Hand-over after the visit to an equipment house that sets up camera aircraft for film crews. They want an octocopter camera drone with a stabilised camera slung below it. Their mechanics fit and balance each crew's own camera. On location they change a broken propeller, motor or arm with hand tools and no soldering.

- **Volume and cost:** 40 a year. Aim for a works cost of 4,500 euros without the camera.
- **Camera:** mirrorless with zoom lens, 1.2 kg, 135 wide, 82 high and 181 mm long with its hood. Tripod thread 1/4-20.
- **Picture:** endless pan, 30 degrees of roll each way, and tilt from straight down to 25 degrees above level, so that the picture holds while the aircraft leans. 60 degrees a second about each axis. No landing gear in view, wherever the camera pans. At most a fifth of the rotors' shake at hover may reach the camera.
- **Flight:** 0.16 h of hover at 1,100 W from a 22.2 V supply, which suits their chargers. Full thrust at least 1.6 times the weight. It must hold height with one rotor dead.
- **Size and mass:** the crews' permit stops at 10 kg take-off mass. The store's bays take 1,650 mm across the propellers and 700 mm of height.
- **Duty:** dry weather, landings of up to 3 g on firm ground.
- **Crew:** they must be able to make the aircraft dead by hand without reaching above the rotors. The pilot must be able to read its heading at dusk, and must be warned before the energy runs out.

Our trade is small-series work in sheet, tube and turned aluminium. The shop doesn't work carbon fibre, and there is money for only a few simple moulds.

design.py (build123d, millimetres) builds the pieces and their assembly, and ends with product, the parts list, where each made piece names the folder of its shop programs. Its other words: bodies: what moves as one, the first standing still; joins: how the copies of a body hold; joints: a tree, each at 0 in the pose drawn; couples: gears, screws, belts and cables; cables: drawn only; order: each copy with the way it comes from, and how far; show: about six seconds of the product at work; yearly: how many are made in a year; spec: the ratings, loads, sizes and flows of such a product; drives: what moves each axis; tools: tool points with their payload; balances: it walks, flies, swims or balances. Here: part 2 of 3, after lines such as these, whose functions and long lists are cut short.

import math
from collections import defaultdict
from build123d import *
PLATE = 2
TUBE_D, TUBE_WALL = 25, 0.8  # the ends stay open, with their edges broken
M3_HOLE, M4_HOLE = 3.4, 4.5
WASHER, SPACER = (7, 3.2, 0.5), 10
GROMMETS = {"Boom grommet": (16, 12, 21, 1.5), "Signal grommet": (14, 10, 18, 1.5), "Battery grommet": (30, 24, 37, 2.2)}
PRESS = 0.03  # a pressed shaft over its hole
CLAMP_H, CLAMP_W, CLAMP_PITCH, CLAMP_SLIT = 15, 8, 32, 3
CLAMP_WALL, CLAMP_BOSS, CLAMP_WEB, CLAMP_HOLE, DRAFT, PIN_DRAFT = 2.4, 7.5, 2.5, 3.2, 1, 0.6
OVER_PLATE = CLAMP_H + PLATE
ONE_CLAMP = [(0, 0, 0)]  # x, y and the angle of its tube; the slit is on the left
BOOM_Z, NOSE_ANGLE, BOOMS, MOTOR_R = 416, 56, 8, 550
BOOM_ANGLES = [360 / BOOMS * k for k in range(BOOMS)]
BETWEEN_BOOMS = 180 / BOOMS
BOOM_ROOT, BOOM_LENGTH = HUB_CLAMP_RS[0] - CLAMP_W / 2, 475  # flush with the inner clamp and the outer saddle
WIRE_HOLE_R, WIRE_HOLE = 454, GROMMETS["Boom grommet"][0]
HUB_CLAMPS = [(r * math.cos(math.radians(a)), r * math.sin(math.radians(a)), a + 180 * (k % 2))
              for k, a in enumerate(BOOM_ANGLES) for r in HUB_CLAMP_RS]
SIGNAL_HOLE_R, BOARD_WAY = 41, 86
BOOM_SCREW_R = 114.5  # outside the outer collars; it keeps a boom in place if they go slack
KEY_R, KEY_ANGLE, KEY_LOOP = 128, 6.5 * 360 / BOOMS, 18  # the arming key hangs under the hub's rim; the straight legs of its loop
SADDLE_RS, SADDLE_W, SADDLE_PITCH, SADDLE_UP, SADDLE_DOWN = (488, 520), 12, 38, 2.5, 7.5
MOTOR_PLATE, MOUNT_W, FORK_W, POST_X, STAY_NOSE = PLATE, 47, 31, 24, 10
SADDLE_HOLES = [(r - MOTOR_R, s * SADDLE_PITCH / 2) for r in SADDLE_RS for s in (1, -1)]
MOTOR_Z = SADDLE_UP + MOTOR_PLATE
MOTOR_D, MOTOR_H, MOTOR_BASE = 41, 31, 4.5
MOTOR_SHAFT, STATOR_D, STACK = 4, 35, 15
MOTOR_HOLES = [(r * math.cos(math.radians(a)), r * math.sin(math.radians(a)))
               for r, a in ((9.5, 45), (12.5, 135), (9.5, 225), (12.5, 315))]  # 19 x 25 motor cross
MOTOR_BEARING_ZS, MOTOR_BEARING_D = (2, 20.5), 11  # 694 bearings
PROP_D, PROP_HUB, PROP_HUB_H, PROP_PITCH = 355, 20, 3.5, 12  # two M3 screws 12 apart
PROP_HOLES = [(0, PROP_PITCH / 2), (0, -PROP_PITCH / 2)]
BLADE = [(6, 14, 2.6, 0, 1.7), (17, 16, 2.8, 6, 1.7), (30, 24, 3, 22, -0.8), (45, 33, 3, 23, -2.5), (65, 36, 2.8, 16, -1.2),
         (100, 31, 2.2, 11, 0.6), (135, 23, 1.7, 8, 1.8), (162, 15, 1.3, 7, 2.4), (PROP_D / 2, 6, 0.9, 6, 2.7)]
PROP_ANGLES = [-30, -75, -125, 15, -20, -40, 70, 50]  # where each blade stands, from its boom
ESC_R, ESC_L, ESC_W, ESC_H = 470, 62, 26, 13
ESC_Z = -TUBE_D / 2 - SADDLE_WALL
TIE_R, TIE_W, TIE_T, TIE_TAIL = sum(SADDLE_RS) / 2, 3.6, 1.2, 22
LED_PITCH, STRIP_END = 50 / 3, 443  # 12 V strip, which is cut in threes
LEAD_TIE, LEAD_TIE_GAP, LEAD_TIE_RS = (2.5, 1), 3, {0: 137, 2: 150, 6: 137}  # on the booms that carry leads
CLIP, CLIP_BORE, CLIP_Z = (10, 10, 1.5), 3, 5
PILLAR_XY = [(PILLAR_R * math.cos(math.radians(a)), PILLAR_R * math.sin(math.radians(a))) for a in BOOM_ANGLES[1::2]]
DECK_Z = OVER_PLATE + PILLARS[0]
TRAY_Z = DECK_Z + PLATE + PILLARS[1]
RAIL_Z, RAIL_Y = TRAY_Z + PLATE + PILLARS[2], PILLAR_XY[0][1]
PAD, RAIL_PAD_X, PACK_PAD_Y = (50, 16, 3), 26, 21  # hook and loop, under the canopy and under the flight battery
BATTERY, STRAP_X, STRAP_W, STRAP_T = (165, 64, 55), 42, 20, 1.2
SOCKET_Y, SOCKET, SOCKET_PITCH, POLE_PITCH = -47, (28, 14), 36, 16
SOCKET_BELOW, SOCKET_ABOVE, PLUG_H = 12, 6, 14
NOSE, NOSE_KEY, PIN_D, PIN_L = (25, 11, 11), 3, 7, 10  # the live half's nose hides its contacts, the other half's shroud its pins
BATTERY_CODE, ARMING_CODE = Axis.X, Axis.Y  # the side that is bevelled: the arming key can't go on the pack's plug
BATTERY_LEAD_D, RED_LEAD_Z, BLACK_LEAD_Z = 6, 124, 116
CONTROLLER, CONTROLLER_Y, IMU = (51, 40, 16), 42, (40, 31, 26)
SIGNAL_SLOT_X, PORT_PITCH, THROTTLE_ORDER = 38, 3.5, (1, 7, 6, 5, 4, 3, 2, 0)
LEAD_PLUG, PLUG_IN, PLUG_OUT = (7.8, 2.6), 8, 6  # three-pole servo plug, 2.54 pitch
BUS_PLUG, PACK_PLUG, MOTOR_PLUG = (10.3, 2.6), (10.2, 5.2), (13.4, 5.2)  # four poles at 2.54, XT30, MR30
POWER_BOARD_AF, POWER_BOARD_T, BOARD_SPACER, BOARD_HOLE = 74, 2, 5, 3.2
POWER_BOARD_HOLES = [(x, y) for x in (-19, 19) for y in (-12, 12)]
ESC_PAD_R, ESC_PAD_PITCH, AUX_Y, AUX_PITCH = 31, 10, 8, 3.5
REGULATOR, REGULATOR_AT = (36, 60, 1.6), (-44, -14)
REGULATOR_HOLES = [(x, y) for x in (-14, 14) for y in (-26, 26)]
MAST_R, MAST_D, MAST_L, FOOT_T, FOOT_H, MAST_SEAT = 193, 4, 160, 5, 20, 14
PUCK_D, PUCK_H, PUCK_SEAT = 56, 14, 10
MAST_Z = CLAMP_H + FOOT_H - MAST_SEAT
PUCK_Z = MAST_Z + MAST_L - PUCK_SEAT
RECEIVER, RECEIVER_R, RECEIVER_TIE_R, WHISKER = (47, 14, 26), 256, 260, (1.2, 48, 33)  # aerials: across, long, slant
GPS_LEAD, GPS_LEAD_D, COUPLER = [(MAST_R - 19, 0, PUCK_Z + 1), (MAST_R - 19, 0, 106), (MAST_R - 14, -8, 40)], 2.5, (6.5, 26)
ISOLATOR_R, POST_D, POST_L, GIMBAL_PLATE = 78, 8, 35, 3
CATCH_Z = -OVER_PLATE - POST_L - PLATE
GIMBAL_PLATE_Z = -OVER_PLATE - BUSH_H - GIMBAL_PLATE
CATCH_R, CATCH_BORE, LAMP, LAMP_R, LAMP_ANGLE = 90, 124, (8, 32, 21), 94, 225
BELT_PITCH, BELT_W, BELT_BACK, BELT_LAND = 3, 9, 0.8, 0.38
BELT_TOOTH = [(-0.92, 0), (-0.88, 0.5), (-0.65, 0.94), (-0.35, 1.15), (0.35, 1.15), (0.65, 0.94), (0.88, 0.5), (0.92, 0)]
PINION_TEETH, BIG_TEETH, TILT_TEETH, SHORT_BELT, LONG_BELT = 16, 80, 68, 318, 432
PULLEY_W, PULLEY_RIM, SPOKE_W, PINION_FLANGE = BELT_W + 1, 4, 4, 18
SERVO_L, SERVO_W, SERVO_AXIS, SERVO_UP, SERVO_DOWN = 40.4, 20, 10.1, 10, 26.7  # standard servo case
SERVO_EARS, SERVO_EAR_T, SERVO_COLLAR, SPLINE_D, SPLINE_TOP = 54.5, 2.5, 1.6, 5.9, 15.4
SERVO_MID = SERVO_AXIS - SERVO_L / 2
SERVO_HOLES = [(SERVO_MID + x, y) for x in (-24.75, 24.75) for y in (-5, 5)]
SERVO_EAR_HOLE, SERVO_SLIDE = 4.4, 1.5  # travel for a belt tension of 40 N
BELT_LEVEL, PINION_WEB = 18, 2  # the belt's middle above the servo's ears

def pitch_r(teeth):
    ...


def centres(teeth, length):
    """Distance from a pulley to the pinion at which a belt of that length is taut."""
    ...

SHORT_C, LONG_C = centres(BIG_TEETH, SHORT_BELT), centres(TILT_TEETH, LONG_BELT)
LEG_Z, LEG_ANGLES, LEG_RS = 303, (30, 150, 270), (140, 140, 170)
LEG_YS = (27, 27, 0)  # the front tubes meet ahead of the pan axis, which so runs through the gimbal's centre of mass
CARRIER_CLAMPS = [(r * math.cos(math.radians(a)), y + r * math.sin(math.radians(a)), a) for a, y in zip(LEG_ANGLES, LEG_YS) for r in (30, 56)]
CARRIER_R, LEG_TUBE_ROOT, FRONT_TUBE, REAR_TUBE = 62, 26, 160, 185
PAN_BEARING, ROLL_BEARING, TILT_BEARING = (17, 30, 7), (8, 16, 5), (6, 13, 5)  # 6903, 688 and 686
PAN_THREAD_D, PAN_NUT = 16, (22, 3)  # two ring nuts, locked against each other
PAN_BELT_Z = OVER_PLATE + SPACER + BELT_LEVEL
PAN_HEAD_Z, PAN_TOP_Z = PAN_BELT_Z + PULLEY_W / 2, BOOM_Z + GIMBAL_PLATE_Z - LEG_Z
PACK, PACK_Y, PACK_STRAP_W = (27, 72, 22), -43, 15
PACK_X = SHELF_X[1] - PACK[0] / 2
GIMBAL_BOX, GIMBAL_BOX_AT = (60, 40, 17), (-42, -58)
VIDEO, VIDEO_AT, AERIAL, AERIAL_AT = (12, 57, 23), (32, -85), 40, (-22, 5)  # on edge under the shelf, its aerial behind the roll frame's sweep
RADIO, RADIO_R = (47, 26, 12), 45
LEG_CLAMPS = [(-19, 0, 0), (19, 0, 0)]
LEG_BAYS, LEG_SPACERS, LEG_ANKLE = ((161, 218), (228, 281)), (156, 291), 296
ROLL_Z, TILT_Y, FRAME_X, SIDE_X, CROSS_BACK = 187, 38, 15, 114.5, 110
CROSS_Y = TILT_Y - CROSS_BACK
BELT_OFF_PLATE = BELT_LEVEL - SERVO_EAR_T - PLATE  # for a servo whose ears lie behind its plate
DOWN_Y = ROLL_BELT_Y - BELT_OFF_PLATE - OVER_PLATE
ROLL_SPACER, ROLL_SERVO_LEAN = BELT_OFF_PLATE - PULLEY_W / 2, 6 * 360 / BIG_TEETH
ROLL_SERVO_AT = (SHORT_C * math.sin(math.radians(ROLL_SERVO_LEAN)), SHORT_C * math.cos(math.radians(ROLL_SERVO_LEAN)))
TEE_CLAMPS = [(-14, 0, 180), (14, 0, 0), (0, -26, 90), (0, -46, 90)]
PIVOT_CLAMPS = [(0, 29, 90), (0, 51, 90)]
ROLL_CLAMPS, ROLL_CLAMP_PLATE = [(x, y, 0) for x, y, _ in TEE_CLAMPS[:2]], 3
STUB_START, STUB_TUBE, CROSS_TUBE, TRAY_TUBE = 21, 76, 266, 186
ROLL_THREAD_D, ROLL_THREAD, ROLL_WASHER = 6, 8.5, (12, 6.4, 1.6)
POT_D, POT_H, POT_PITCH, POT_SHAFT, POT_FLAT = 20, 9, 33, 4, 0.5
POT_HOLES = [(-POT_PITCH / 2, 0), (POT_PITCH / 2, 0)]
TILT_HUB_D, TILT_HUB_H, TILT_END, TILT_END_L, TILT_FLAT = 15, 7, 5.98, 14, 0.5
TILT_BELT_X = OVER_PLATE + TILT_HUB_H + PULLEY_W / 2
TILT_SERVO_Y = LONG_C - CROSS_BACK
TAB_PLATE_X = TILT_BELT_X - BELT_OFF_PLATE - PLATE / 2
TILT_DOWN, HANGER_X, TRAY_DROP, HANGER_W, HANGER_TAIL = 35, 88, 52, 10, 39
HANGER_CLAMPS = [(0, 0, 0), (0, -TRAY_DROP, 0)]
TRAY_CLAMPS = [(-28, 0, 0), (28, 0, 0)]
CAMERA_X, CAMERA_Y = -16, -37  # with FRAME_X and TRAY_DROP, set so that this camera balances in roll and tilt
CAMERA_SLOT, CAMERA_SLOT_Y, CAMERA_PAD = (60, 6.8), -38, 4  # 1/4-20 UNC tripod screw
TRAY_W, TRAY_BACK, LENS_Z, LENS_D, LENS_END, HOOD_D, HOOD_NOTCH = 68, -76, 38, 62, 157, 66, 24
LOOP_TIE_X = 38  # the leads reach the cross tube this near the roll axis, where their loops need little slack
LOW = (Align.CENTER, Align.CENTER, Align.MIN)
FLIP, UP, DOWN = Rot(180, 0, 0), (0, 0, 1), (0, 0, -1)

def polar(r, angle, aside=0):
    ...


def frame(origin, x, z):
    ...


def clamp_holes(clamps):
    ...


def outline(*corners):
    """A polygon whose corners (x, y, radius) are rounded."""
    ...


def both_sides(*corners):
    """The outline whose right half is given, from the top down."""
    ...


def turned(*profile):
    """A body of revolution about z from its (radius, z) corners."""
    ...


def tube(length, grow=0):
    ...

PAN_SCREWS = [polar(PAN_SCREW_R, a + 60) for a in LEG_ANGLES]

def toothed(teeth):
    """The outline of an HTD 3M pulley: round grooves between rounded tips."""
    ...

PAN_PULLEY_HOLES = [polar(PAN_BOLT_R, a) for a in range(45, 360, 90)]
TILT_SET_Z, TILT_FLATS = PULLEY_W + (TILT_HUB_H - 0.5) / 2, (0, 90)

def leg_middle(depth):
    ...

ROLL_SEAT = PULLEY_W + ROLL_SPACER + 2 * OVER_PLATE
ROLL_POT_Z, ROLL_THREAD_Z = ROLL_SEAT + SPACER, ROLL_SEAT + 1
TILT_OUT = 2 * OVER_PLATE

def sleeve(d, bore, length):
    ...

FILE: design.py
def grommet(hole, bore, flange, lip):
    """In a plate that stands on z = 0."""
    return turned((bore / 2, -lip), (flange / 2, -lip), (flange / 2, 0), (hole / 2, 0), (hole / 2, PLATE), (flange / 2, PLATE), (flange / 2, PLATE + lip),
                  (bore / 2, PLATE + lip))


def make_boom_grommet():
    """As it sits in the underside of a tube on the x axis."""
    hole, bore, flange, lip = GROMMETS["Boom grommet"]
    wall = lambda grow: Pos(-flange, 0) * tube(2 * flange, grow)
    with BuildPart() as seat:
        add(wall(0))
        Cylinder(hole / 2, 2 * TUBE_D, mode=Mode.SUBTRACT)
    with BuildPart() as part:
        Cylinder(flange / 2, TUBE_D, align=(Align.CENTER, Align.CENTER, Align.MAX))
        add(wall(lip), mode=Mode.INTERSECT)
        add(seat.part, mode=Mode.SUBTRACT)
        Cylinder(bore / 2, 2 * TUBE_D, mode=Mode.SUBTRACT)
    return part.part


def make_lead_tie():
    """Drawn round a tube on the x axis and the leads under it."""
    (width, thickness), r = LEAD_TIE, (TUBE_D + LEAD_TIE_GAP) / 2
    with BuildPart() as tie:
        with BuildSketch(Plane.YZ):
            with Locations((0, -LEAD_TIE_GAP / 2)):
                Circle(r + thickness)
                Circle(r, mode=Mode.SUBTRACT)
        extrude(amount=width / 2, both=True)
        with Locations((0, 0, -LEAD_TIE_GAP / 2 - r - 1.9)):
            Box(4.7, 5, 3.6)
    return tie.part


def make_cable_clip():
    """Its lead runs along x."""
    with BuildPart() as clip:
        Box(*CLIP, align=LOW)
        with BuildSketch(Plane.YZ):
            add(both_sides((3, CLIP_Z + 3, 2.5), (3, 0, 0)))
            with Locations((0, CLIP_Z)):
                Circle(CLIP_BORE / 2, mode=Mode.SUBTRACT)
                Rectangle(1, 4, align=(Align.CENTER, Align.MIN), mode=Mode.SUBTRACT)
        extrude(amount=3, both=True)
    return clip.part


def make_motor_base():
    with BuildPart() as base:
        add(turned((0, 0), (MOTOR_D / 2 - 3, 0), (MOTOR_D / 2 - 1, 2), (MOTOR_D / 2 - 1, MOTOR_BASE), (7.5, MOTOR_BASE), (7.5, MOTOR_BEARING_ZS[1] + 4),
                   (0, MOTOR_BEARING_ZS[1] + 4)))
        with PolarLocations(15, 4):
            Cylinder(3, 2 * MOTOR_BASE, mode=Mode.SUBTRACT)  # air for the windings
        with Locations((0, 0, 2)), PolarLocations(MOTOR_D / 2, 4, 45):
            Box(9, 8, MOTOR_BASE, align=LOW, mode=Mode.SUBTRACT)  # vents under the bell's rim
        with Locations(*[(x, y, MOTOR_BASE) for x, y in MOTOR_HOLES]):
            Hole(1.5, MOTOR_BASE)
        Hole(MOTOR_BEARING_D / 2 - 1)
        with Locations((0, 0, MOTOR_BEARING_ZS[0] - 2), (0, 0, MOTOR_BEARING_ZS[1])):
            Cylinder(MOTOR_BEARING_D / 2, 6, align=LOW, mode=Mode.SUBTRACT)
    return base.part


def make_motor_bearings():
    with BuildPart() as bearings:
        with Locations(*[(0, 0, z) for z in MOTOR_BEARING_ZS]):
            add(sleeve(MOTOR_BEARING_D, MOTOR_SHAFT + 0.06, 4))
    return bearings.part


def make_motor_stator():
    with BuildPart() as stator:
        with BuildSketch(Plane.XY.offset(7.5)):
            Circle(STATOR_D / 2)
            with PolarLocations(STATOR_D / 2, 12, 15):
                Rectangle(STATOR_D - 19, 1.6, mode=Mode.SUBTRACT)  # between twelve teeth
            Circle(7.5, mode=Mode.SUBTRACT)
        extrude(amount=STACK)
        with Locations((0, 0, 7.5 + STACK / 2)):
            with PolarLocations(13.3, 12):
                Box(6, 3.6, STACK + 4)  # coil ends
    return stator.part


def make_motor_bell():
    r, low, high = MOTOR_D / 2, MOTOR_BASE + 0.5, MOTOR_H - 3.5
    with BuildPart() as bell:
        add(turned((r - 1.2, low), (r, low), (r, high - 1), (r - 1, high), (9, MOTOR_H), (MOTOR_SHAFT / 2, MOTOR_H), (MOTOR_SHAFT / 2, MOTOR_H + 3),
                   (0, MOTOR_H + 3),
                   (0, 0.5), (MOTOR_SHAFT / 2, 0.5), (MOTOR_SHAFT / 2, 1.2), (3.5, 1.2), (3.5, 1.9), (MOTOR_SHAFT / 2, 1.9), (MOTOR_SHAFT / 2, 24.6), (3, 24.6),
                   (3, 25.2),
                   (9, 25.2), (9, MOTOR_H - 2), (r - 1.2, high - 2)))
        with Locations((0, 0, 7.5 + STACK / 2)):
            with PolarLocations(STATOR_D / 2 + 1.2, 14):
                Box(1.6, 6, STACK)  # fourteen magnets
        with Locations((0, 0, MOTOR_H)):
            with PolarLocations(14, 5):
                Hole(3.8, 6)
            with Locations(*PROP_HOLES):
                Hole(1.5, 5.8)
    return bell.part


def propeller(hand):
    """Two blades; hand 1 lifts when it turns anticlockwise."""
    with BuildPart() as blade:
        for r, chord, thickness, angle, z in BLADE:
            spot = lambda along, up: Vector(polar(along, hand * angle, up)) + Vector(0, z)
            with BuildSketch(Plane.YZ.offset(r)):
                with BuildLine():
                    Spline(spot(-chord / 2, 0), spot(hand * chord / 8, thickness * 0.6), spot(chord / 2, 0))
                    Spline(spot(chord / 2, 0), spot(hand * chord / 8, -thickness * 0.4), spot(-chord / 2, 0))
                make_face()
        loft()
    with BuildPart() as prop:
        Cylinder(PROP_HUB / 2, PROP_HUB_H, align=LOW, rotation=(0, 0, 90))
        with PolarLocations(0, 2):
            add(blade.part)
        with Locations((0, 0, PROP_HUB_H)):
            Hole(MOTOR_SHAFT / 2 + 0.02, PROP_HUB_H)
            with Locations(*PROP_HOLES):
                Hole(CLAMP_HOLE / 2, PROP_HUB_H)
    return prop.part


def esc_end():
    with BuildSketch() as shape:
        RectangleRounded(ESC_W, ESC_H, 4, align=(Align.CENTER, Align.MAX))
    return shape.sketch


def make_speed_controller():
    """In its shrink sleeve, thick at the capacitors' end; its back lies on z = 0."""
    with BuildPart() as esc:
        with BuildSketch(Plane.YZ):
            add(esc_end())
        extrude(amount=ESC_L)
        with BuildSketch(Plane.XZ):
            add(outline((0, -3, 2), (9, 1, 0), (ESC_L + 1, 1, 0), (ESC_L + 1, -6.5, 0), (38, -ESC_H - 1, 20), (0, -ESC_H - 1, 5)))
        extrude(amount=ESC_W, both=True, mode=Mode.INTERSECT)
        add(sockets(ESC_PORTS), mode=Mode.SUBTRACT)
    return esc.part


def make_cable_tie():
    """Drawn round the boom and the speed controller."""
    with BuildPart() as tie:
        for grow, mode in ((TIE_T, Mode.ADD), (0, Mode.SUBTRACT)):
            with BuildSketch(Plane.YZ):
                r, w, low = TUBE_D / 2 + grow, ESC_W / 2 + grow, ESC_Z - ESC_H - grow
                Circle(r)
                add(both_sides((r, 0, 0), (w, ESC_Z - 3, 0), (w, low, 4 + grow)))
            extrude(amount=TIE_W / 2, both=True, mode=mode)
        with Locations((0, -ESC_W / 2 - 2.6, ESC_Z - 7)):
            Box(6.2, 4.6, 5)
            Box(TIE_W, TIE_T, TIE_TAIL, align=(Align.CENTER, Align.MAX, Align.MAX))
    return tie.part


def make_receiver_tie():
    """Drawn round the boom, its light strip and the receiver."""
    far = TUBE_D / 2 + 1 + RECEIVER[1]
    with BuildPart() as tie:
        for grow, mode in ((TIE_T, Mode.ADD), (0, Mode.SUBTRACT)):
            with BuildSketch(Plane.YZ):
                high = RECEIVER[2] / 2 + grow
                add(outline((far + grow, high, grow), (-TUBE_D / 2 - grow, high, 9 + grow), (-TUBE_D / 2 - grow, -high, 9 + grow), (far + grow, -high, grow)))
            extrude(amount=TIE_W / 2, both=True, mode=mode)
        with Locations((0, TUBE_D / 2, RECEIVER[2] / 2 + 2.6)):
            Box(6.2, 5, 4.6)
    return tie.part


def light_strip(lamps, trim=0):
    """It runs inward from x = 0, under a tube on the x axis."""
    with BuildPart() as strip:
        with BuildSketch(Plane.YZ):
            with Locations((0, -TUBE_D / 2)):
                Rectangle(6, 1)
            Circle(TUBE_D / 2, mode=Mode.SUBTRACT)
        extrude(amount=trim - lamps * LED_PITCH)
        with Locations(*[(trim - (k + 0.5) * LED_PITCH, 0, -TUBE_D / 2 - 1.4) for k in range(lamps)]):
            Box(5, 5, 2)
    return strip.part


def case(size, radius=3, edge=1):
    with BuildPart() as box:
        Box(*size, align=LOW)
        fillet(box.edges().filter_by(Axis.Z), radius)
        if edge:
            chamfer(box.edges().group_by(Axis.Z)[-1], edge)
    return box.part


def pack(size, along):
    with BuildPart() as box:
        Box(*size, align=LOW)
        fillet(box.edges().filter_by(along), 3)
    return box.part


def strap(width, height, breadth):
    """A closed loop about x, round a pack and the plate whose top is z = 0."""
    with BuildPart() as loop:
        with BuildSketch(Plane.YZ):
            for grow, mode in ((STRAP_T, Mode.ADD), (0, Mode.SUBTRACT)):
                add(both_sides((width / 2 + grow, height + grow, 3 + grow), (width / 2 + grow, -PLATE - grow, grow)), mode=mode)
        extrude(amount=breadth / 2, both=True)
    return loop.part


def nose(keyed, play=0):
    """The section of a power connector's nose; the two corners that lie furthest along an axis are bevelled."""
    with BuildSketch() as shape:
        Rectangle(NOSE[0] + 2 * play, NOSE[1] + 2 * play)
        chamfer(shape.vertices().group_by(keyed)[-1], NOSE_KEY)
    return shape.sketch


def live_half(length, keyed):
    """A body under z = 0 and its nose above, with both contacts sunk in it."""
    with BuildPart() as half:
        with BuildSketch():
            RectangleRounded(*SOCKET, 2)
        extrude(amount=-length)
        extrude(nose(keyed), amount=NOSE[2])
        with Locations((0, 0, NOSE[2])), GridLocations(POLE_PITCH, 0, 2, 1):
            Hole(PIN_D / 2, NOSE[2])
    return half.part


def dead_half(length, keyed):
    """A shroud under z = 0 with two pins on its floor."""
    floor = -NOSE[2] - 0.3
    with BuildPart() as half:
        with BuildSketch():
            RectangleRounded(*SOCKET, 2)
        extrude(amount=-length)
        extrude(nose(keyed, 0.15), amount=floor, mode=Mode.SUBTRACT)
        with Locations((0, 0, floor)), GridLocations(POLE_PITCH, 0, 2, 1):
            Cylinder((PIN_D + PRESS) / 2, PIN_L, align=LOW)
    return half.part


def panel_socket(half, keyed):
    """One half of a power connector, with a flange that lies on z = 0."""
    with BuildPart() as socket:
        with BuildSketch():
            SlotOverall(SOCKET_PITCH + 9, 10)
            Rectangle(SOCKET[0] - 1, SOCKET[1], mode=Mode.SUBTRACT)
            with GridLocations(SOCKET_PITCH, 0, 2, 1):
                Circle(M3_HOLE / 2, mode=Mode.SUBTRACT)
        extrude(amount=PLATE)
        with Locations((0, 0, SOCKET_ABOVE)):
            add(half(SOCKET_BELOW + SOCKET_ABOVE, keyed))
    return socket.part


def make_arming_key():
    """Its loop joins the two pins, and is its handle."""
    r, back = POLE_PITCH / 2, -NOSE[2] - 5
    with BuildPart() as key:
        add(dead_half(-back, ARMING_CODE))
        with BuildLine(Plane.XZ) as loop:
            Line((r, back), (r, back - KEY_LOOP))
            RadiusArc((r, back - KEY_LOOP), (-r, back - KEY_LOOP), r)
            Line((-r, back - KEY_LOOP), (-r, back))
        with BuildSketch(Plane.XY.offset(back)):
            with Locations((r, 0)):
                Circle(BATTERY_LEAD_D / 2)
        sweep(path=loop.line)
    return key.part


def lead_plug(size, grip=PRESS / 2):
    """z = 0 at the mouth of its socket; two bevelled corners key it."""
    x, y = size[0] / 2 + grip, size[1] / 2 + grip
    with BuildPart() as plug:
        with BuildSketch(Plane.XY.offset(-PLUG_IN)):
            add(both_sides((x - 0.8, y, 0), (x, y - 0.8, 0), (x, -y, 0)))
        extrude(amount=PLUG_IN + PLUG_OUT)
    return plug.part


def port(size, face, along, across=None):
    """A socket in one face of a case, with its z pointing out."""
    x, y, z = size[0] / 2, size[1] / 2, size[2]
    return {"+x": frame((x, along, z / 2), UP, (1, 0, 0)), "-x": frame((-x, along, z / 2), UP, (-1, 0, 0)),
            "+y": frame((along, y, z / 2), (1, 0, 0), (0, 1, 0)), "top": frame((along, across or 0, z), (1, 0, 0), UP)}[face]


CONTROLLER_PORTS = {**{k: port(CONTROLLER, "+x", PORT_PITCH * (row - 4.3)) for k, row in enumerate(THROTTLE_ORDER)},
                    "feed": port(CONTROLLER, "top", -18, -12), "inertial unit": port(CONTROLLER, "top", 0, 4), "lamp": port(CONTROLLER, "-x", 6),
                    "GPS": port(CONTROLLER, "+y", 12), "receiver": port(CONTROLLER, "+y", -12)}
GIMBAL_PORTS = {**{name: port(GIMBAL_BOX, "+y", x) for name, x in (("tilt", -16), ("pan", 14))},
                "roll": port(GIMBAL_BOX, "-x", 4), "roll angle": port(GIMBAL_BOX, "-x", 12), "receiver": port(GIMBAL_BOX, "+x", 12),
                **{name: port(GIMBAL_BOX, "top", x, y) for name, x, y in (("tilt angle", -17, -6), ("video", -17, 8), ("battery", -7, 0))}}
ESC_PORTS = {"supply": frame((0, -4, -7), (0, 1, 0), (-1, 0, 0)), "throttle": frame((0, 6.5, -7), (0, 1, 0), (-1, 0, 0)),
             "motor": frame((ESC_L, 0, -3.4), (0, 1, 0), (1, 0, 0))}
PLUGS = defaultdict(lambda: ("Lead plug", LEAD_PLUG), {"GPS": ("Bus plug", BUS_PLUG), "inertial unit": ("Bus plug", BUS_PLUG),
                                                       "battery": ("Pack plug", PACK_PLUG), "supply": ("Supply plug", PACK_PLUG), "motor": ("Motor plug", MOTOR_PLUG)})


def sockets(ports):
    """The room that the plugs take in a unit."""
    return [socket * lead_plug(PLUGS[name][1], 0) for name, socket in ports.items()]


def controller(size, ports):
    with BuildPart() as unit:
        add(case(size))
        add(sockets(ports), mode=Mode.SUBTRACT)
    return unit.part


def make_gps_puck():
    with BuildPart() as puck:
        with BuildSketch(Plane.XZ):
            r = PUCK_D / 2
            add(outline((MAST_D / 2 + 0.05, 0, 0), (r - 10, 0.5, 30), (r + 2, PUCK_H / 2 - 1, 2.5), (r - 9, PUCK_H, 25), (0, PUCK_H, 0), (0, PUCK_SEAT, 0),
                        (MAST_D / 2 + 0.05, PUCK_SEAT, 0)))
        revolve(axis=Axis.Z)
    return puck.part


def make_receiver():
    """With its foam pad, beside a tube on the x axis."""
    with BuildPart() as receiver:
        with Locations((0, TUBE_D / 2 + 1 + RECEIVER[1] / 2, -RECEIVER[2] / 2)):
            add(case(RECEIVER, 2))
        with Locations((0, TUBE_D / 2, 0)):
            Box(RECEIVER[0] - 6, 4, 12)
        Cylinder(TUBE_D / 2, 2 * RECEIVER[0], rotation=(0, 90, 0), mode=Mode.SUBTRACT)
        for side in (-1, 1):
            with Locations((2 - RECEIVER[0] / 2, TUBE_D / 2 + 4, side * 10)):
                Cylinder(WHISKER[0] / 2, WHISKER[1], align=LOW, rotation=(0, side * WHISKER[2] - 90, 0))
    return receiver.part


def make_gimbal_receiver():
    with BuildPart() as receiver:
        add(case(RADIO))
        with Locations((-6, 0, 0)):
            Cylinder(3, 36, align=LOW)  # aerial
    return receiver.part


def make_video_transmitter():
    with BuildPart() as transmitter:
        add(case(VIDEO, 2, 0))
        with BuildSketch(Plane.YZ.offset(VIDEO[0] / 2)):
            with Locations(AERIAL_AT):
                Circle(4)
        extrude(amount=AERIAL)
    return transmitter.part


def make_servo_case():
    with BuildPart() as body:
        with Locations((SERVO_MID, 0, -SERVO_DOWN)):
            add(case((SERVO_L, SERVO_W, SERVO_UP + SERVO_DOWN), 2, 0.6))
        with BuildSketch():
            with Locations((SERVO_MID, 0)):
                RectangleRounded(SERVO_EARS, SERVO_W - 1, 1.5)
            with Locations(*SERVO_HOLES):
                Circle(SERVO_EAR_HOLE / 2, mode=Mode.SUBTRACT)
        extrude(amount=SERVO_EAR_T)
        Cylinder(6.5, SERVO_UP + SERVO_COLLAR, align=LOW)
        with Locations((0, 0, SERVO_UP + SERVO_COLLAR)):
            Hole(SPLINE_D / 2 + 0.05, 8)
    return body.part


def spline(play=0):
    """The 25 teeth of a standard servo's output."""
    with BuildSketch() as shape:
        Polygon(*[polar(SPLINE_D / 2 + play - 0.3 * (k % 2), 7.2 * k) for k in range(50)], align=None)
    return shape.sketch


def make_servo_output():
    with BuildPart() as output:
        with Locations((0, 0, SERVO_UP + SERVO_COLLAR)):
            Cylinder(SPLINE_D / 2, 7.9, align=(Align.CENTER, Align.CENTER, Align.MAX))
        with BuildSketch(Plane.XY.offset(SERVO_UP + SERVO_COLLAR)):
            add(spline())
        extrude(amount=SPLINE_TOP - SERVO_UP - SERVO_COLLAR)
        with Locations((0, 0, SPLINE_TOP)):
            Hole(1.5, 6)
    return output.part


def make_pinion():
    """z = 0 in the middle of its teeth."""
    seat = SPLINE_TOP - BELT_LEVEL
    with BuildPart() as pinion:
        extrude(toothed(PINION_TEETH), amount=PULLEY_W / 2, both=True)
        with Locations((0, 0, PULLEY_W / 2 + 0.5), (0, 0, -PULLEY_W / 2 - 0.5)):
            Cylinder(PINION_FLANGE / 2, 1)
        Hole(CLAMP_HOLE / 2)
        with BuildSketch(Plane.XY.offset(seat)):
            add(spline(0.01))
        extrude(amount=-5, mode=Mode.SUBTRACT)
        with Locations((0, 0, seat + PINION_WEB)):
            Cylinder(3.1, PULLEY_W, align=LOW, mode=Mode.SUBTRACT)
    return pinion.part


def belt(teeth, length):
    """Round a pulley at the origin and the pinion on the x axis."""
    big, small, c = pitch_r(teeth), pitch_r(PINION_TEETH), centres(teeth, length)
    a = math.asin((big - small) / c)
    wrap, run = big * (math.pi / 2 + a), c * math.cos(a)

    def point(s, out):  # s along the belt from the far side of the pulley
        s %= length
        side, s = (1, s) if s <= length / 2 else (-1, length - s)
        if s <= wrap:
            return (-(big + out) * math.cos(s / big), side * (big + out) * math.sin(s / big))
        if s <= wrap + run:
            return ((big + out) * math.sin(a) + (s - wrap) * math.cos(a), side * ((big + out) * math.cos(a) - (s - wrap) * math.sin(a)))
        turn = (length / 2 - s) / small
        return (c + (small + out) * math.cos(turn), side * (small + out) * math.sin(turn))

    back = [point(s, BELT_BACK) for s in (-wrap, 0, wrap, wrap + run, length / 2, -wrap - run)]
    with BuildPart() as band:
        with BuildSketch():
            with BuildLine():
                ThreePointArc(*back[:3])
                Line(*back[2:4])
                ThreePointArc(*back[3:])
                Line(back[5], back[0])
            make_face()
            Polygon(*[point(u - s, -BELT_LAND - depth) for s in range(0, length, BELT_PITCH) for u, depth in BELT_TOOTH[::-1]], align=None, mode=Mode.SUBTRACT)
        extrude(amount=BELT_W / 2, both=True)
    return band.part


def make_potentiometer_body():
    with BuildPart() as body:
        Cylinder(POT_D / 2, POT_H, align=LOW)
        with BuildSketch():
            SlotOverall(POT_PITCH + 8, 9)
            with Locations(*POT_HOLES):
                Circle(M3_HOLE / 2, mode=Mode.SUBTRACT)
        extrude(amount=PLATE)
        Hole(3.5)
        with Locations((0, 0, POT_H / 2)):
            Cylinder(4.5, POT_H - 0.9, mode=Mode.SUBTRACT)
    return body.part


def make_potentiometer_rotor():
    with BuildPart() as rotor:
        with BuildSketch(Plane.XY.offset(0.5)):
            Circle(POT_SHAFT / 2 + 0.01)
            with Locations((POT_SHAFT / 2 - POT_FLAT, 0)):
                Rectangle(5, 5, align=(Align.MIN, Align.CENTER), mode=Mode.SUBTRACT)
        bore = extrude(amount=POT_H - 1, mode=Mode.PRIVATE)
        with Locations((0, 0, 0.5)):
            Cylinder(4.45, POT_H - 1, align=LOW)
        add(bore, mode=Mode.SUBTRACT)
    return rotor.part


def make_camera():
    """Body and zoom lens; the origin is the mouth of the tripod socket."""
    r, hood = LENS_D / 2, HOOD_D / 2
    lens = turned((0, 15), (r - 2, 15), (r - 2, 30), (r, 32), (r, 44), (r + 1, 44), (r + 1, 78), (r, 78), (r, 86), (r + 0.6, 86), (r + 0.6, 100), (r - 2, 102),
                  (r - 2, 120), (hood, 124), (hood, LENS_END), (hood - 2, LENS_END), (r - 4, 126), (0, 129))
    with BuildPart() as camera:
        with BuildSketch():
            add(outline((-52, -18, 8), (78, -18, 8), (76, 46, 11), (48, 46, 11), (46, 20, 5), (-52, 20, 10)))
        extrude(amount=60)
        fillet(camera.edges().group_by(Axis.Z)[-1], 4)
        with BuildSketch(Plane.XZ):
            add(both_sides((15, 82, 6), (32, 55, 0)))  # viewfinder
        extrude(amount=19, both=True)
        with Locations((0, -20, 68)):
            Box(30, 8, 20)  # eyepiece
        with Locations((-6, -19, 29)):
            Box(76, 4, 46)  # screen
        with Locations((46, -2, 60), (-39, 0, 60), (62, 32, 58)):
            Cylinder(8.5, 12)  # dials and release
        with Locations((80, 0, 50)):
            Box(6, 3, 8)  # strap lug
        with Locations(Location((0, 0, LENS_Z), (-90, 0, 0))):
            add(lens)
        with BuildSketch():  # the hood's sides are cut back, which leaves two petals
            with Locations((0, LENS_END)):
                Rectangle(HOOD_D + 2, 2 * HOOD_NOTCH)
            with Locations((0, LENS_END - HOOD_NOTCH - 6)):
                Ellipse(hood - 5, HOOD_NOTCH + 5.5, mode=Mode.SUBTRACT)
        extrude(amount=2 * LENS_Z, mode=Mode.SUBTRACT)
        Cylinder(3.175, 7, align=LOW, mode=Mode.SUBTRACT)
    return camera.part


def make_camera_screw():
    with BuildPart() as part:
        add(turned((0, -11), (3.175, -11), (3.175, 0), (8, 0), (8, 4), (0, 4)))
        with Locations((0, 0, 4)):
            Box(20, 1.6, 3, mode=Mode.SUBTRACT)
    return part.part


# ================================================================ places, joins and order of assembly
PLACES, BODIES, JOINS, ORDER = defaultdict(list), defaultdict(list, airframe=[]), [], []


def at(place, *point):
    return tuple((place * Pos(*point)).position)


def way(place, *direction):
    return tuple(Vector(at(place, *(direction or (0, 0, 1)))) - place.position)


def copies(body, piece, places):
    names = [f"{piece}-{len(PLACES[piece]) + k + 1}" for k in range(len(places))]
    PLACES[piece] += places
    BODIES[body] += names
    return names


def bring(steps, names, direction, travel):
    steps.append({"put": list(names), "from": direction, "travel": travel})
    return names


def fit(steps, body, piece, places, travel, direction=None):
    """Copies of a piece that come in together, along their own z unless a direction is given."""
    return bring(steps, copies(body, piece, places), direction or way(places[0]), travel)


def feed(steps, body, piece, places, *path):
    """Copies that come in round a corner; the path leads from their place outward."""
    steps.append({"put": copies(body, piece, places), "path": list(path)})


def wind(steps, body, piece, places, how):
    names = copies(body, piece, places)
    steps.append({"put": list(names), "in_place": how})
    return names


def join(how, firsts, seconds):
    JOINS.extend([a, b, how] for a, b in zip(firsts, seconds * len(firsts) if len(seconds) == 1 else seconds))


def on(place, points, z, turn=Location()):
    return [place * Pos(x, y, z) * turn for x, y in points]


def collars(steps, body, place, clamps, held, direction, travel):
    """Tube clamps that come in together; held: the copy that each one grips."""
    join("clamp", fit(steps, body, "Tube clamp", [place * Pos(x, y) * Rot(0, 0, a) for x, y, a in clamps], travel, direction), held)


def under(steps, body, place, piece):
    return fit(steps, body, piece, [place * Pos(0, 0, -OVER_PLATE)], 10, way(place, 0, 0, -1))


def bolted(steps, body, place, piece, clamps, thickness=PLATE):
    """The upper plate of a joint with its bolts, which locate the clamps."""
    plate = fit(steps, body, piece, [place * Pos(0, 0, CLAMP_H)], 10)
    fit(steps, body, "Clamp screw", on(place, clamp_holes(clamps), CLAMP_H + thickness), 42)
    return plate


def nuts(steps, body, place, clamps, z=-OVER_PLATE):
    """They are run down loosely; the slits are drawn shut once the tubes are in and set."""
    fit(steps, body, "Lock nut", on(place, clamp_holes(clamps), z, FLIP), 10)


def over(steps, body, place, piece, clamps, thickness=PLATE, nut_z=-OVER_PLATE):
    """The plate that closes a joint whose clamps already sit on their tube."""
    plate = bolted(steps, body, place, piece, clamps, thickness)
    nuts(steps, body, place, clamps, nut_z)
    return plate


def tee_joint(steps, body, place, through, end, plate, between=()):
    """A stub tube at right angles to a tube; end: the way to that tube's free end."""
    collars(steps, body, place, TEE_CLAMPS[:2], through, end, 100)
    top = bolted(steps, body, place, plate, TEE_CLAMPS)
    stub = copies(body, "Stub tube", [place * frame((0, -STUB_START, 0), (0, -1, 0), (0, 0, 1))])
    collars(steps, body, place, TEE_CLAMPS[2:], stub, way(place, 0, 0, -1), 40)
    if between:
        bring(steps, between, way(place, 0, 0, -1), 35)
    under(steps, body, place, plate)
    nuts(steps, body, place, TEE_CLAMPS)
    return bring(steps, stub, way(place, 0, -1, 0), 40), top


def pivot_joint(steps, body, place, stub, piece, plate):
    """A bearing housing at the end of a stub tube."""
    collars(steps, body, place, PIVOT_CLAMPS, stub, way(place, 0, -1, 0), 45)
    under(steps, body, place, "Pivot plate")
    housing = fit(steps, body, piece, [place], 40)
    over(steps, body, place, plate, PIVOT_CLAMPS)
    return housing


def bearing(steps, name, place, housing, outer_body, inner_body, direction):
    outer, inner = copies(outer_body, f"{name} outer ring", [place]), copies(inner_body, f"{name} inner ring", [place])
    bring(steps, outer + inner, direction, 15)
    join("press", outer, housing)
    return inner


def servo(steps, body, axis, place, belt_place, belt_piece, spacer=0):
    """A servo with its screws and pinion. It stands on spacers, or its ears lie behind its plate."""
    turned_on = frame(at(place, 0, 0, 0), way(belt_place, 1, 0, 0), way(place))
    housing, output = copies(body, "Servo case", [place]), copies(f"{axis} pinion", "Servo output", [turned_on])
    if spacer:
        fit(steps, body, "Plain spacer", on(place, SERVO_HOLES, -spacer), 10)
    bring(steps, housing + output, way(place, 0, 0, 1 if spacer else -1), 30)
    if spacer:
        fit(steps, body, "Washer", on(place, SERVO_HOLES, SERVO_EAR_T), 10)
        fit(steps, body, "Spacer screw", on(place, SERVO_HOLES, SERVO_EAR_T + WASHER[2]), 22)
        feed(steps, body, "Lock nut", on(place, SERVO_HOLES, -spacer - PLATE, FLIP), way(place, 0, 0, -16), way(place, 80, 0, 0))
    else:
        fit(steps, body, "Short cap screw", on(place, SERVO_HOLES, SERVO_EAR_T + PLATE), 12)
        fit(steps, body, "Washer", on(place, SERVO_HOLES, 0, FLIP), 8)
        fit(steps, body, "Lock nut", on(place, SERVO_HOLES, -WASHER[2], FLIP), 8)
    pinion = fit(steps, f"{axis} pinion", "Pinion", [turned_on * Pos(0, 0, BELT_LEVEL)], 8)
    fit(steps, f"{axis} pinion", "Short button screw", [place * Pos(0, 0, SPLINE_TOP + PINION_WEB)], 10)
    return {"by": housing + output, "pinion": pinion[0], "place": place, "body": body, "belt": (belt_piece, belt_place)}


def belt_on(steps, drive, wheel):
    # "wound": the endless belt is slipped over pinion and pulley, and tightened by sliding the servo
    drive.update(wheel=wheel[0], belt=wind(steps, drive["body"], drive["belt"][0], [drive["belt"][1]], "wound")[0])


def plug_in(steps, body, unit, place, ports):
    """A plug in each socket of a unit, one face at a time."""
    faces = defaultdict(list)
    for name, socket in ports.items():
        faces[PLUGS[name][0], tuple(round(v, 3) for v in way(socket))].append(place * socket)
    for (piece, _), places in faces.items():
        join("press", fit(steps, body, piece, places, PLUG_IN + 2), unit)  # held by its sprung contacts, and pulled by hand


def potentiometer(steps, body, turning, place, spacer=0):
    """Its rotor slides onto the D-shaped end of a shaft."""
    if spacer:
        fit(steps, body, "Plain spacer", on(place, POT_HOLES, -spacer), 12)
    rotor = copies(turning, "Potentiometer rotor", [place])
    bring(steps, copies(body, "Potentiometer body", [place]) + rotor, way(place), 12)
    fit(steps, body, "Spacer screw" if spacer else "Short cap screw", on(place, POT_HOLES, PLATE), 12 + spacer)
    for x, y in POT_HOLES:  # each nut comes in between the plates, then onto its screw
        feed(steps, body, "Lock nut", on(place, [(x, y)], -spacer - PLATE, FLIP), way(place, 0, 0, -8), way(place, 4 * x, 0, 0))


def clamped_bearings(steps, name, size, place, housing, outer_body, inner_body):
    """Two bearings with the sleeve between their inner rings; returns these."""
    first = bearing(steps, f"{name} bearing", place * Pos(0, 0, -OVER_PLATE), housing, outer_body, inner_body, way(place, 0, 0, -1))
    fit(steps, inner_body, f"{name} sleeve", [place * Pos(0, 0, size[2] - OVER_PLATE)], 35)
    return first + bearing(steps, f"{name} bearing", place * Pos(0, 0, OVER_PLATE - size[2]), housing, outer_body, inner_body, way(place))


def tape(pieces, grounds):
    join("glue", pieces, grounds)  # double-sided foam tape or a self-adhesive back, which peels off for a change


AIRFRAME = Pos(0, 0, BOOM_Z) * Rot(0, 0, NOSE_ANGLE)
ARMS = [AIRFRAME * Rot(0, 0, a) for a in BOOM_ANGLES]
TIPS = [arm * Pos(MOTOR_R, 0) for arm in ARMS]
ROTORS = [tip * Pos(0, 0, MOTOR_Z) * Rot(0, 0, a) for tip, a in zip(TIPS, PROP_ANGLES)]
MAST_BASE, CARRIER = ARMS[2] * Pos(MAST_R, 0), Pos(0, 0, LEG_Z)
ROLL_MOUNT = frame((0, DOWN_Y, ROLL_Z), (-1, 0, 0), (0, 1, 0))

CRADLE = Pos(FRAME_X, TILT_Y, ROLL_Z) * Rot(-TILT_DOWN, 0, 0)
TRAY = CRADLE * Pos(CAMERA_X, 0, -TRAY_DROP)
CAMERA = TRAY * Pos(0, CAMERA_Y, OVER_PLATE + CAMERA_PAD)
CONTROLLER_SEAT, GIMBAL_BOX_SEAT = Pos(0, CONTROLLER_Y, DECK_Z + PLATE), CARRIER * Pos(*GIMBAL_BOX_AT, -CLAMP_H) * Rot(0, 0, 90)
ESC_SEAT, KEY_SEAT = Pos(ESC_R, 0, ESC_Z), Rot(0, 0, KEY_ANGLE) * Pos(KEY_R, 0, -OVER_PLATE) * Rot(0, 0, 90) * FLIP
LEG_WAYS = [CARRIER * Pos(0, y) * Rot(0, 0, a) for a, y in zip(LEG_ANGLES, LEG_YS)]
RADIO_SEAT, VIDEO_SEAT = LEG_WAYS[1] * Pos(RADIO_R, 0, OVER_PLATE), CARRIER * Pos(*VIDEO_AT, -OVER_PLATE - VIDEO[2])
CLIPS = [Pos(FRAME_X - SIDE_X - TAB_PLATE_X, CROSS_Y - TILT_SERVO_Y + SERVO_MID, ROLL_Z + OVER_PLATE) * Rot(0, 0, 90),
         Pos(FRAME_X + SIDE_X, CROSS_Y + 18, ROLL_Z + OVER_PLATE)]
SHELF_CLIPS = {name: CARRIER * Pos(x, CROSS_Y + y, -OVER_PLATE) * FLIP for name, x, y in (("tilt", -40, 1), ("tilt angle", 5, -7), ("video", -28, 10))}
LOOP_TIES = [Pos(side * LOOP_TIE_X, CROSS_Y, ROLL_Z) * Rot(150, 0, 0) for side in (-1, 1)]
DRIVES = {}


def screw_socket(steps, body, piece, place):
    """A power connector's flange on a plate."""
    socket, ears = fit(steps, body, piece, [place], 15), [(side * SOCKET_PITCH / 2, 0) for side in (-1, 1)]
    fit(steps, body, "Short cap screw", on(place, ears, PLATE), 12)
    fit(steps, body, "Lock nut", on(place, ears, -PLATE, FLIP), 15)
    return socket


def build_hub(steps, body="airframe"):
    """The power board comes with all its leads soldered on; their plugs are drawn through the booms as these go in."""
    booms, board_z = copies(body, "Boom", [arm * Pos(BOOM_ROOT, 0) for arm in ARMS]), CLAMP_H - BOARD_SPACER
    top = bolted(steps, body, AIRFRAME, "Top plate", HUB_CLAMPS)
    join("snap", fit(steps, body, "Battery grommet", [AIRFRAME * Pos(0, 0, CLAMP_H)], 10), top)
    join("snap", fit(steps, body, "Signal grommet", [arm * Pos(SIGNAL_HOLE_R, 0, CLAMP_H) for arm in ARMS], 10), top)
    fit(steps, body, "Board screw", on(AIRFRAME, POWER_BOARD_HOLES, OVER_PLATE), 18)
    fit(steps, body, "Board spacer", on(AIRFRAME, POWER_BOARD_HOLES, board_z), 15, DOWN)
    board = fit(steps, body, "Power board", [AIRFRAME * Pos(0, 0, board_z) * FLIP], 35)
    fit(steps, body, "Lock nut", on(AIRFRAME, POWER_BOARD_HOLES, board_z - POWER_BOARD_T, FLIP), 10)
    fuses = fit(steps, body, "Branch fuse", [arm * Pos(ESC_PAD_R, 0, board_z - POWER_BOARD_T) * FLIP for arm in ARMS], 15)
    join("glue", fuses, board)  # their clips are soldered to the board; the fuses pull out of them
    fit(steps, body, "Deck pillar", on(AIRFRAME, PILLAR_XY, OVER_PLATE), 10)
    fit(steps, body, "Button screw", on(AIRFRAME, PILLAR_XY, CLAMP_H, FLIP), 10)
    collars(steps, body, AIRFRAME, HUB_CLAMPS, [boom for boom in booms for _ in range(2)], DOWN, 40)
    under(steps, body, AIRFRAME, "Bottom plate")
    nuts(steps, body, AIRFRAME, HUB_CLAMPS)
    socket = screw_socket(steps, body, "Arming socket", AIRFRAME * KEY_SEAT)
    for boom, arm in zip(booms, ARMS):
        bring(steps, [boom], way(arm, 1, 0, 0), 80)
    # These go through the booms, between the leads; their nuts are run down only until they touch
    fit(steps, body, "Clamp screw", [arm * Pos(BOOM_SCREW_R, 0, OVER_PLATE) for arm in ARMS], 42)
    fit(steps, body, "Lock nut", [arm * Pos(BOOM_SCREW_R, 0, -OVER_PLATE) * FLIP for arm in ARMS], 10)
    collars(steps, body, MAST_BASE, ONE_CLAMP, booms[2:3], way(MAST_BASE, 1, 0, 0), 350)
    return booms, socket


def build_tips(steps, booms, body="airframe"):
    """The saddles are drawn shut with the aircraft on a flat table, each motor stay lying on a gauge block, which sets the motors upright."""
    each = lambda points, z, turn=Location(): [place for tip in TIPS for place in on(tip, points, z, turn)]
    seats, post = [(r + SADDLE_W / 2 - MOTOR_R, 0) for r in SADDLE_RS], [(POST_X, 0)]
    for boom, tip in zip(booms, TIPS):
        join("clamp", fit(steps, body, "Saddle clamp", on(tip, seats, 0, frame((0, 0, 0), (0, -1, 0), (-1, 0, 0))), 55, way(tip, 1, 0, 0)), [boom])
    fit(steps, body, "Motor plate", each([(0, 0)], SADDLE_UP), 20)
    for k, tip in enumerate(TIPS):
        fixed = [copies(body, piece, [tip * Pos(0, 0, MOTOR_Z)])[0] for piece in ("Motor base", "Motor bearings", "Motor stator")]
        bring(steps, fixed + copies(f"rotor {k + 1}", "Motor bell", [ROTORS[k]]), UP, 20)
    fit(steps, body, "Short button screw", each(MOTOR_HOLES, SADDLE_UP, FLIP), 10)
    fit(steps, body, "Tip post", each(post, -SADDLE_DOWN), 10, DOWN)
    fit(steps, body, "Motor stay", each([(0, 0)], -SADDLE_DOWN - PLATE), 20, DOWN)
    fit(steps, body, "Saddle screw", each(SADDLE_HOLES, MOTOR_Z), 22)
    fit(steps, body, "Lock nut", each(SADDLE_HOLES, -SADDLE_DOWN - PLATE, FLIP), 10)
    fit(steps, body, "Short button screw", each(post, MOTOR_Z), 35)
    fit(steps, body, "Short button screw", each(post, -SADDLE_DOWN - PLATE, FLIP), 10)
    join("snap", fit(steps, body, "Boom grommet", [arm * Pos(WIRE_HOLE_R, 0) for arm in ARMS], 10, DOWN), booms)
    controllers = fit(steps, body, "Speed controller", [arm * ESC_SEAT for arm in ARMS], 20, DOWN)
    ties = wind(steps, body, "Cable tie", [arm * Pos(TIE_R, 0) for arm in ARMS], "tied")
    join("tie", ties * 2, controllers + booms)
    for unit, arm in zip(controllers, ARMS):
        plug_in(steps, body, [unit], arm * ESC_SEAT, ESC_PORTS)


def build_pan_stage(steps, body="pan stage"):
    roots = [leg * Pos(LEG_TUBE_ROOT, 0) for leg in LEG_WAYS]
    tubes = copies(body, "Front leg tube", roots[:2]) + copies(body, "Rear leg tube", roots[2:])
    top = bolted(steps, body, CARRIER, "Upper carrier plate", CARRIER_CLAMPS)
    housing = fit(steps, body, "Pan housing", [CARRIER], 42, DOWN)
    fit(steps, body, "Button screw", on(CARRIER, PAN_SCREWS, OVER_PLATE), 10)
    collars(steps, body, CARRIER, CARRIER_CLAMPS, [held for held in tubes for _ in range(2)], DOWN, 40)
    shelf = under(steps, body, CARRIER, "Lower carrier plate")
    fit(steps, body, "Button screw", on(CARRIER, PAN_SCREWS, -OVER_PLATE, FLIP), 10)
    nuts(steps, body, CARRIER, CARRIER_CLAMPS)
    for held, root in zip(tubes, roots):
        bring(steps, [held], way(root, 1, 0, 0), 95)
    tape(fit(steps, body, "Cable clip", list(SHELF_CLIPS.values()), 10), shelf)
    tape(fit(steps, body, "Gimbal receiver", [RADIO_SEAT], 10), top)
    rings = clamped_bearings(steps, "Pan", PAN_BEARING, CARRIER, housing, body, "airframe")
    DRIVES["pan"] = servo(steps, body, "pan", CARRIER * Pos(0, SHORT_C, OVER_PLATE + SPACER) * Rot(0, 0, 90),
                          CARRIER * Pos(0, 0, PAN_BELT_Z) * Rot(0, 0, 90), "Short belt", SPACER)
    spindle = []
    build_isolators(spindle)
    shaft = fit(spindle, "airframe", "Pan shaft", [CARRIER], 25, DOWN)
    wheel = fit(spindle, "airframe", "Pan pulley", [CARRIER * Pos(0, 0, PAN_HEAD_Z - PULLEY_W)], 80, DOWN)
    fit(spindle, "airframe", "Pan screw", on(CARRIER, PAN_PULLEY_HOLES, PAN_TOP_Z + GIMBAL_PLATE), 42)
    belt_on(steps, DRIVES["pan"], wheel)  # it hangs slack on its pinion, and the pulley is lowered into it
    steps.append({"group": "pan spindle", "steps": spindle})
    bring(steps, ["@pan spindle"], UP, 60)
    for k in range(2):
        fit(steps, "airframe", "Pan nut", [CARRIER * Pos(0, 0, -OVER_PLATE - k * PAN_NUT[1]) * FLIP], 10)
    join("press", rings, shaft)  # a j5 push fit, which the nuts clamp
    return tubes, shelf


def build_roll_drive(steps, rear_tube, body="pan stage", turning="roll frame"):
    down, _ = tee_joint(steps, body, frame((0, DOWN_Y, LEG_Z), (0, -1, 0), (-1, 0, 0)), rear_tube, (0, -1, 0), "Tee plate")
    housing = pivot_joint(steps, body, ROLL_MOUNT, down, "Roll housing", "Roll servo plate")
    rings = clamped_bearings(steps, "Roll", ROLL_BEARING, ROLL_MOUNT, housing, body, turning)
    level = OVER_PLATE + BELT_OFF_PLATE
    DRIVES["roll"] = servo(steps, body, "roll", ROLL_MOUNT * Pos(*ROLL_SERVO_AT, level - BELT_LEVEL) * Rot(0, 0, 90),
                           ROLL_MOUNT * Pos(0, 0, level) * Rot(0, 0, 90 - ROLL_SERVO_LEAN), "Short belt")
    spindle, face = [], ROLL_MOUNT * Pos(0, 0, level + PULLEY_W / 2) * FLIP
    wheel = fit(spindle, turning, "Roll pulley", [face], 10)
    shaft = fit(spindle, turning, "Roll shaft", [face], 70, (0, 1, 0))
    fit(spindle, turning, "Roll spacer", [face * Pos(0, 0, PULLEY_W)], 65)
    steps.append({"group": "roll spindle", "steps": spindle})
    bring(steps, ["@roll spindle"], (0, 1, 0), 55)
    fit(steps, turning, "Roll washer", [face * Pos(0, 0, ROLL_SEAT)], 20)
    fit(steps, turning, "Roll nut", [face * Pos(0, 0, ROLL_SEAT + ROLL_WASHER[2])], 20)
    join("press", rings + wheel, shaft)  # the rings are a j5 push fit, and the nut clamps them with the pulley against the head
    belt_on(steps, DRIVES["roll"], wheel)
    potentiometer(steps, body, turning, face * Pos(0, 0, ROLL_POT_Z), SPACER)


def build_roll_frame(steps, body="roll frame", turning="tilt cradle"):
    """Tees and side tubes are drawn shut with a ground 6 mm mandrel through all four tilt bearings, which puts them in line; the shafts then take its place."""
    cross = copies(body, "Cross tube", [Pos(FRAME_X - CROSS_TUBE / 2, CROSS_Y, ROLL_Z)])
    middle, shafts = frame((0, CROSS_Y, ROLL_Z), (-1, 0, 0), (0, 1, 0)), []
    collars(steps, body, middle, ROLL_CLAMPS, cross, (0, 1, 0), 20)
    bring(steps, cross, (1, 0, 0), 180)
    bolted(steps, body, middle, "Roll clamp plate", ROLL_CLAMPS, ROLL_CLAMP_PLATE)
    join("tie", wind(steps, body, "Lead tie", LOOP_TIES, "tied"), cross)
    for side in (-1, 1):
        x, inward, driven = FRAME_X + side * SIDE_X, (-side, 0, 0), side < 0
        seat = frame((x - TILT_BELT_X + BELT_LEVEL, CROSS_Y - TILT_SERVO_Y, ROLL_Z), (0, 1, 0), (-1, 0, 0))
        if driven:
            unit = []
            fit(unit, body, "Tilt servo plate", [seat * Pos(0, 0, SERVO_EAR_T)], 10)
            DRIVES["tilt"] = servo(unit, body, "tilt", seat, frame((x - TILT_BELT_X, TILT_Y, ROLL_Z), (0, -1, 0), (-1, 0, 0)), "Long belt")
            steps.append({"group": "tilt servo", "steps": unit})
        arm, top = tee_joint(steps, body, frame((x, CROSS_Y, ROLL_Z), (-1, 0, 0), UP), cross, (side, 0, 0), "Drive tee plate" if driven else "Tee plate",
                             ["@tilt servo"] * driven)
        tape(fit(steps, body, "Cable clip", [CLIPS[side > 0]], 10), top)
        mount = frame((x, TILT_Y, ROLL_Z), (0, 0, -side), inward)
        housing = pivot_joint(steps, body, mount, arm, "Tilt housing", "Pivot plate")
        for z, s in ((OVER_PLATE - TILT_BEARING[2], 1), (-OVER_PLATE, -1)):
            bearing(steps, "Tilt bearing", mount * Pos(0, 0, z), housing, body, turning, way(mount, 0, 0, s))
        spindle = mount * Pos(0, 0, OVER_PLATE) * FLIP
        shaft = fit(steps, turning, "Tilt drive shaft" if driven else "Tilt idle shaft", [spindle], 50, inward)
        shafts += shaft
        if driven:
            hub = mount * Pos(0, 0, -TILT_BELT_X - PULLEY_W / 2)
            wheel = fit(steps, turning, "Tilt pulley", [hub], 15, (side, 0, 0))
            for angle in TILT_FLATS:
                fit(steps, turning, "Set screw", [hub * Rot(0, 0, -angle) * Pos(TILT_END / 2 - TILT_FLAT + 5, 0, TILT_SET_Z) * Rot(0, 90, 0)], 25)
            belt_on(steps, DRIVES["tilt"], wheel)
        else:
            potentiometer(steps, body, turning, spindle * Pos(0, 0, TILT_OUT))
    return shafts


def build_cradle(steps, shafts, body="tilt cradle"):
    """Each shaft lies with its shoulder on its bearing, and each upper clamp flush with its shaft's head: that sets the hangers' gap to the frame."""
    tray, hangers = [], [CRADLE * frame((side * HANGER_X, 0, 0), (-1, 0, 0), (0, 1, 0)) for side in (-1, 1)]
    bar = fit(tray, body, "Tray tube", [CRADLE * Pos(-TRAY_TUBE / 2, 0, -TRAY_DROP)], 10)
    collars(tray, body, TRAY, TRAY_CLAMPS, bar, (-1, 0, 0), 125)
    under(tray, body, TRAY, "Under plate")
    plate = over(tray, body, TRAY, "Camera plate", TRAY_CLAMPS)
    for side, place, shaft in zip((-1, 1), hangers, shafts):
        collars(tray, body, place, HANGER_CLAMPS[1:], bar, (side, 0, 0), 15)
        collars(steps, body, place, HANGER_CLAMPS[:1], [shaft], (-side, 0, 0), 15)
    steps.append({"group": "camera tray", "steps": tray})
    bring(steps, ["@camera tray"], DOWN, 100)
    for side, place in zip((-1, 1), hangers):
        feed(steps, body, "Rear hanger", [place * Pos(0, 0, -OVER_PLATE)], way(place, 0, 0, -5), way(place, 0, -2 * TRAY_DROP, 0))
        bolted(steps, body, place, "Front hanger", HANGER_CLAMPS)
        feed(steps, body, "Lock nut", on(place, clamp_holes(HANGER_CLAMPS[:1]), -OVER_PLATE, FLIP), way(place, 0, 0, -10), (-side * 15, 0, 0), (0, 150, 0))
        feed(steps, body, "Lock nut", on(place, clamp_holes(HANGER_CLAMPS[1:]), -OVER_PLATE, FLIP), way(place, 0, 0, -10), way(place, 0, -2 * TRAY_DROP, 0))
    join("glue", fit(steps, body, "Camera pad", [TRAY * Pos(0, 0, OVER_PLATE)], 10), plate)
    fit(steps, body, "Camera", [CAMERA], 30, way(CAMERA, 0, 0.8, 0.6))
    fit(steps, body, "Camera screw", [CAMERA * Pos(0, 0, -CAMERA_PAD - PLATE) * FLIP], 14)


def build_legs(steps, tubes, body="pan stage"):
    spots = [leg_middle(depth) for depth in LEG_SPACERS]
    for held, leg, r in zip(tubes, LEG_WAYS, LEG_RS):
        hip = leg * Pos(r, 0) * Rot(90, 0, 0)
        collars(steps, body, hip, LEG_CLAMPS, [held], way(hip, 1, 0, 0), 75)
        under(steps, body, hip, "Leg plate")
        over(steps, body, hip, "Leg plate", LEG_CLAMPS)
        fit(steps, body, "Leg spacer", on(hip, spots, -CLAMP_H), 25, way(hip, 1, 0, 0))
        fit(steps, body, "Button screw", on(hip, spots, OVER_PLATE), 10)
        fit(steps, body, "Button screw", on(hip, spots, -OVER_PLATE, FLIP), 10)


def build_gimbal_electrics(steps, shelf, body="pan stage"):
    box = fit(steps, body, "Gimbal controller", [GIMBAL_BOX_SEAT], 45, (-1, 0, 0))
    plug_in(steps, body, box, GIMBAL_BOX_SEAT, GIMBAL_PORTS)
    tape(box + fit(steps, body, "Video transmitter", [VIDEO_SEAT], 15, DOWN), shelf)
    cells = fit(steps, body, "Gimbal battery", [CARRIER * Pos(PACK_X, PACK_Y, -CLAMP_H)], 30, (1, 0, 0))
    band = wind(steps, body, "Gimbal battery strap", [CARRIER * Pos(PACK_X, PACK_Y, -CLAMP_H) * Rot(0, 0, 90)], "tied")
    join("tie", band * 2, cells + shelf)  # hook and loop


POSTS = [polar(ISOLATOR_R, a + BETWEEN_BOOMS) for a in BOOM_ANGLES]


def build_isolators(stack, body="airframe"):
    ring_plate = fit(stack, body, "Catch plate", [AIRFRAME * Pos(0, 0, CATCH_Z)], 10)
    fit(stack, body, "Isolator post", on(AIRFRAME, POSTS, CATCH_Z + PLATE), 10)
    fit(stack, body, "Isolator screw", on(AIRFRAME, POSTS, CATCH_Z, FLIP), 14)
    fit(stack, body, "Isolator bush", on(AIRFRAME, POSTS, GIMBAL_PLATE_Z, FLIP), 40, UP)
    fit(stack, body, "Gimbal plate", [AIRFRAME * Pos(0, 0, GIMBAL_PLATE_Z)], 25)
    fit(stack, body, "Isolator bush", on(AIRFRAME, POSTS, GIMBAL_PLATE_Z + GIMBAL_PLATE), 25)
    tape(fit(stack, body, "Status lamp", [AIRFRAME * Rot(0, 0, LAMP_ANGLE) * Pos(LAMP_R, 0, CATCH_Z + PLATE)], 25), ring_plate)


def build_deck(steps, body="airframe"):
    bench, board = [], AIRFRAME * Pos(*REGULATOR_AT, DECK_Z + PLATE + BOARD_SPACER)
    deck = fit(bench, body, "Deck", [AIRFRAME * Pos(0, 0, DECK_Z)], 10)
    fit(bench, body, "Board spacer", on(board, REGULATOR_HOLES, -BOARD_SPACER), 10)
    fit(bench, body, "Regulator board", [board], 10)
    fit(bench, body, "Board screw", on(board, REGULATOR_HOLES, REGULATOR[2]), 18)
    fit(bench, body, "Lock nut", on(board, REGULATOR_HOLES, -BOARD_SPACER - PLATE, FLIP), 10)
    unit = fit(bench, body, "Flight controller", [AIRFRAME * CONTROLLER_SEAT], 10)
    tape(unit + fit(bench, body, "Inertial unit", [AIRFRAME * Pos(0, 0, DECK_Z + PLATE)], 10), deck)
    steps.append({"group": "deck", "steps": bench})
    bring(steps, ["@deck"], UP, 20)
    fit(steps, body, "Tray pillar", on(AIRFRAME, PILLAR_XY, DECK_Z + PLATE), 10)
    plug_in(steps, body, unit, AIRFRAME * CONTROLLER_SEAT, CONTROLLER_PORTS)


def build_avionics(steps, booms, body="airframe"):
    shelf, top = [], AIRFRAME * Pos(0, 0, TRAY_Z + PLATE)
    tray = fit(shelf, body, "Battery tray", [AIRFRAME * Pos(0, 0, TRAY_Z)], 10)
    socket = screw_socket(shelf, body, "Battery socket", top * Pos(0, SOCKET_Y))
    grid = lambda x, y: [(i * x, j * y) for j in (1, -1) for i in (1, -1)]
    tape(fit(shelf, body, "Hook-and-loop pad", on(top, grid(STRAP_X, PACK_PAD_Y), 0), 10), tray)  # they keep the pack from sliding out of its straps
    steps.append({"group": "tray", "steps": shelf})
    bring(steps, ["@tray"], UP, 20)
    fit(steps, body, "Canopy pillar", on(top, PILLAR_XY, 0), 10)
    rails = fit(steps, body, "Canopy rail", on(AIRFRAME, [(0, RAIL_Y), (0, -RAIL_Y)], RAIL_Z), 10)
    fit(steps, body, "Button screw", on(AIRFRAME, PILLAR_XY, RAIL_Z + PLATE), 10)
    pads = fit(steps, body, "Hook-and-loop pad", on(AIRFRAME, grid(RAIL_PAD_X, RAIL_Y), RAIL_Z + PLATE), 10)
    tape(pads, [rail for rail in rails for _ in range(2)])
    foot = over(steps, body, MAST_BASE, "Mast foot", ONE_CLAMP, FOOT_T, -CLAMP_H)
    mast = fit(steps, body, "Mast", [MAST_BASE * Pos(0, 0, MAST_Z)], 20)
    join("glue", foot + fit(steps, body, "GPS puck", [MAST_BASE * Pos(0, 0, PUCK_Z)], 10), mast)
    start, end = (Vector(p) for p in GPS_LEAD[1:])
    # "threaded": the GPS coupler is wired into its lead, which carries it
    wind(steps, body, "GPS coupler", [ARMS[2] * Location(Plane(start, z_dir=end - start)) * Pos(0, 0, 10)], "threaded")
    receiver = fit(steps, body, "Receiver", [ARMS[2] * Pos(RECEIVER_R, 0)], 15, way(ARMS[2], 0, 1, 0))
    tape(receiver, booms[2:3])
    for piece, k in (("Nose light", 0), ("Left light", 2), ("Right light", 6)):
        tape(fit(steps, body, piece, [ARMS[k] * Pos(STRIP_END, 0)], 10, DOWN), booms[k:k + 1])
        join("tie", wind(steps, body, "Lead tie", [ARMS[k] * Pos(LEAD_TIE_RS[k], 0)], "tied"), booms[k:k + 1])
    join("tie", wind(steps, body, "Receiver tie", [ARMS[2] * Pos(RECEIVER_TIE_R, 0)], "tied"), receiver)
    cells = fit(steps, body, "Flight battery", [top * Pos(0, 0, PAD[2])], 65)
    straps = wind(steps, body, "Battery strap", on(top, [(-STRAP_X, 0), (STRAP_X, 0)], 0), "tied")
    join("tie", straps, cells)  # hook and loop, through the tray's slots
    plug = fit(steps, body, "Battery plug", [top * Pos(0, SOCKET_Y, SOCKET_ABOVE) * FLIP], 15, UP)
    join("press", plug, socket)  # sprung contacts, pulled by hand
    tape(pads, fit(steps, body, "Canopy", [AIRFRAME], 150))  # the loop halves stick to the canopy, which pulls off by hand; each pair is drawn as one
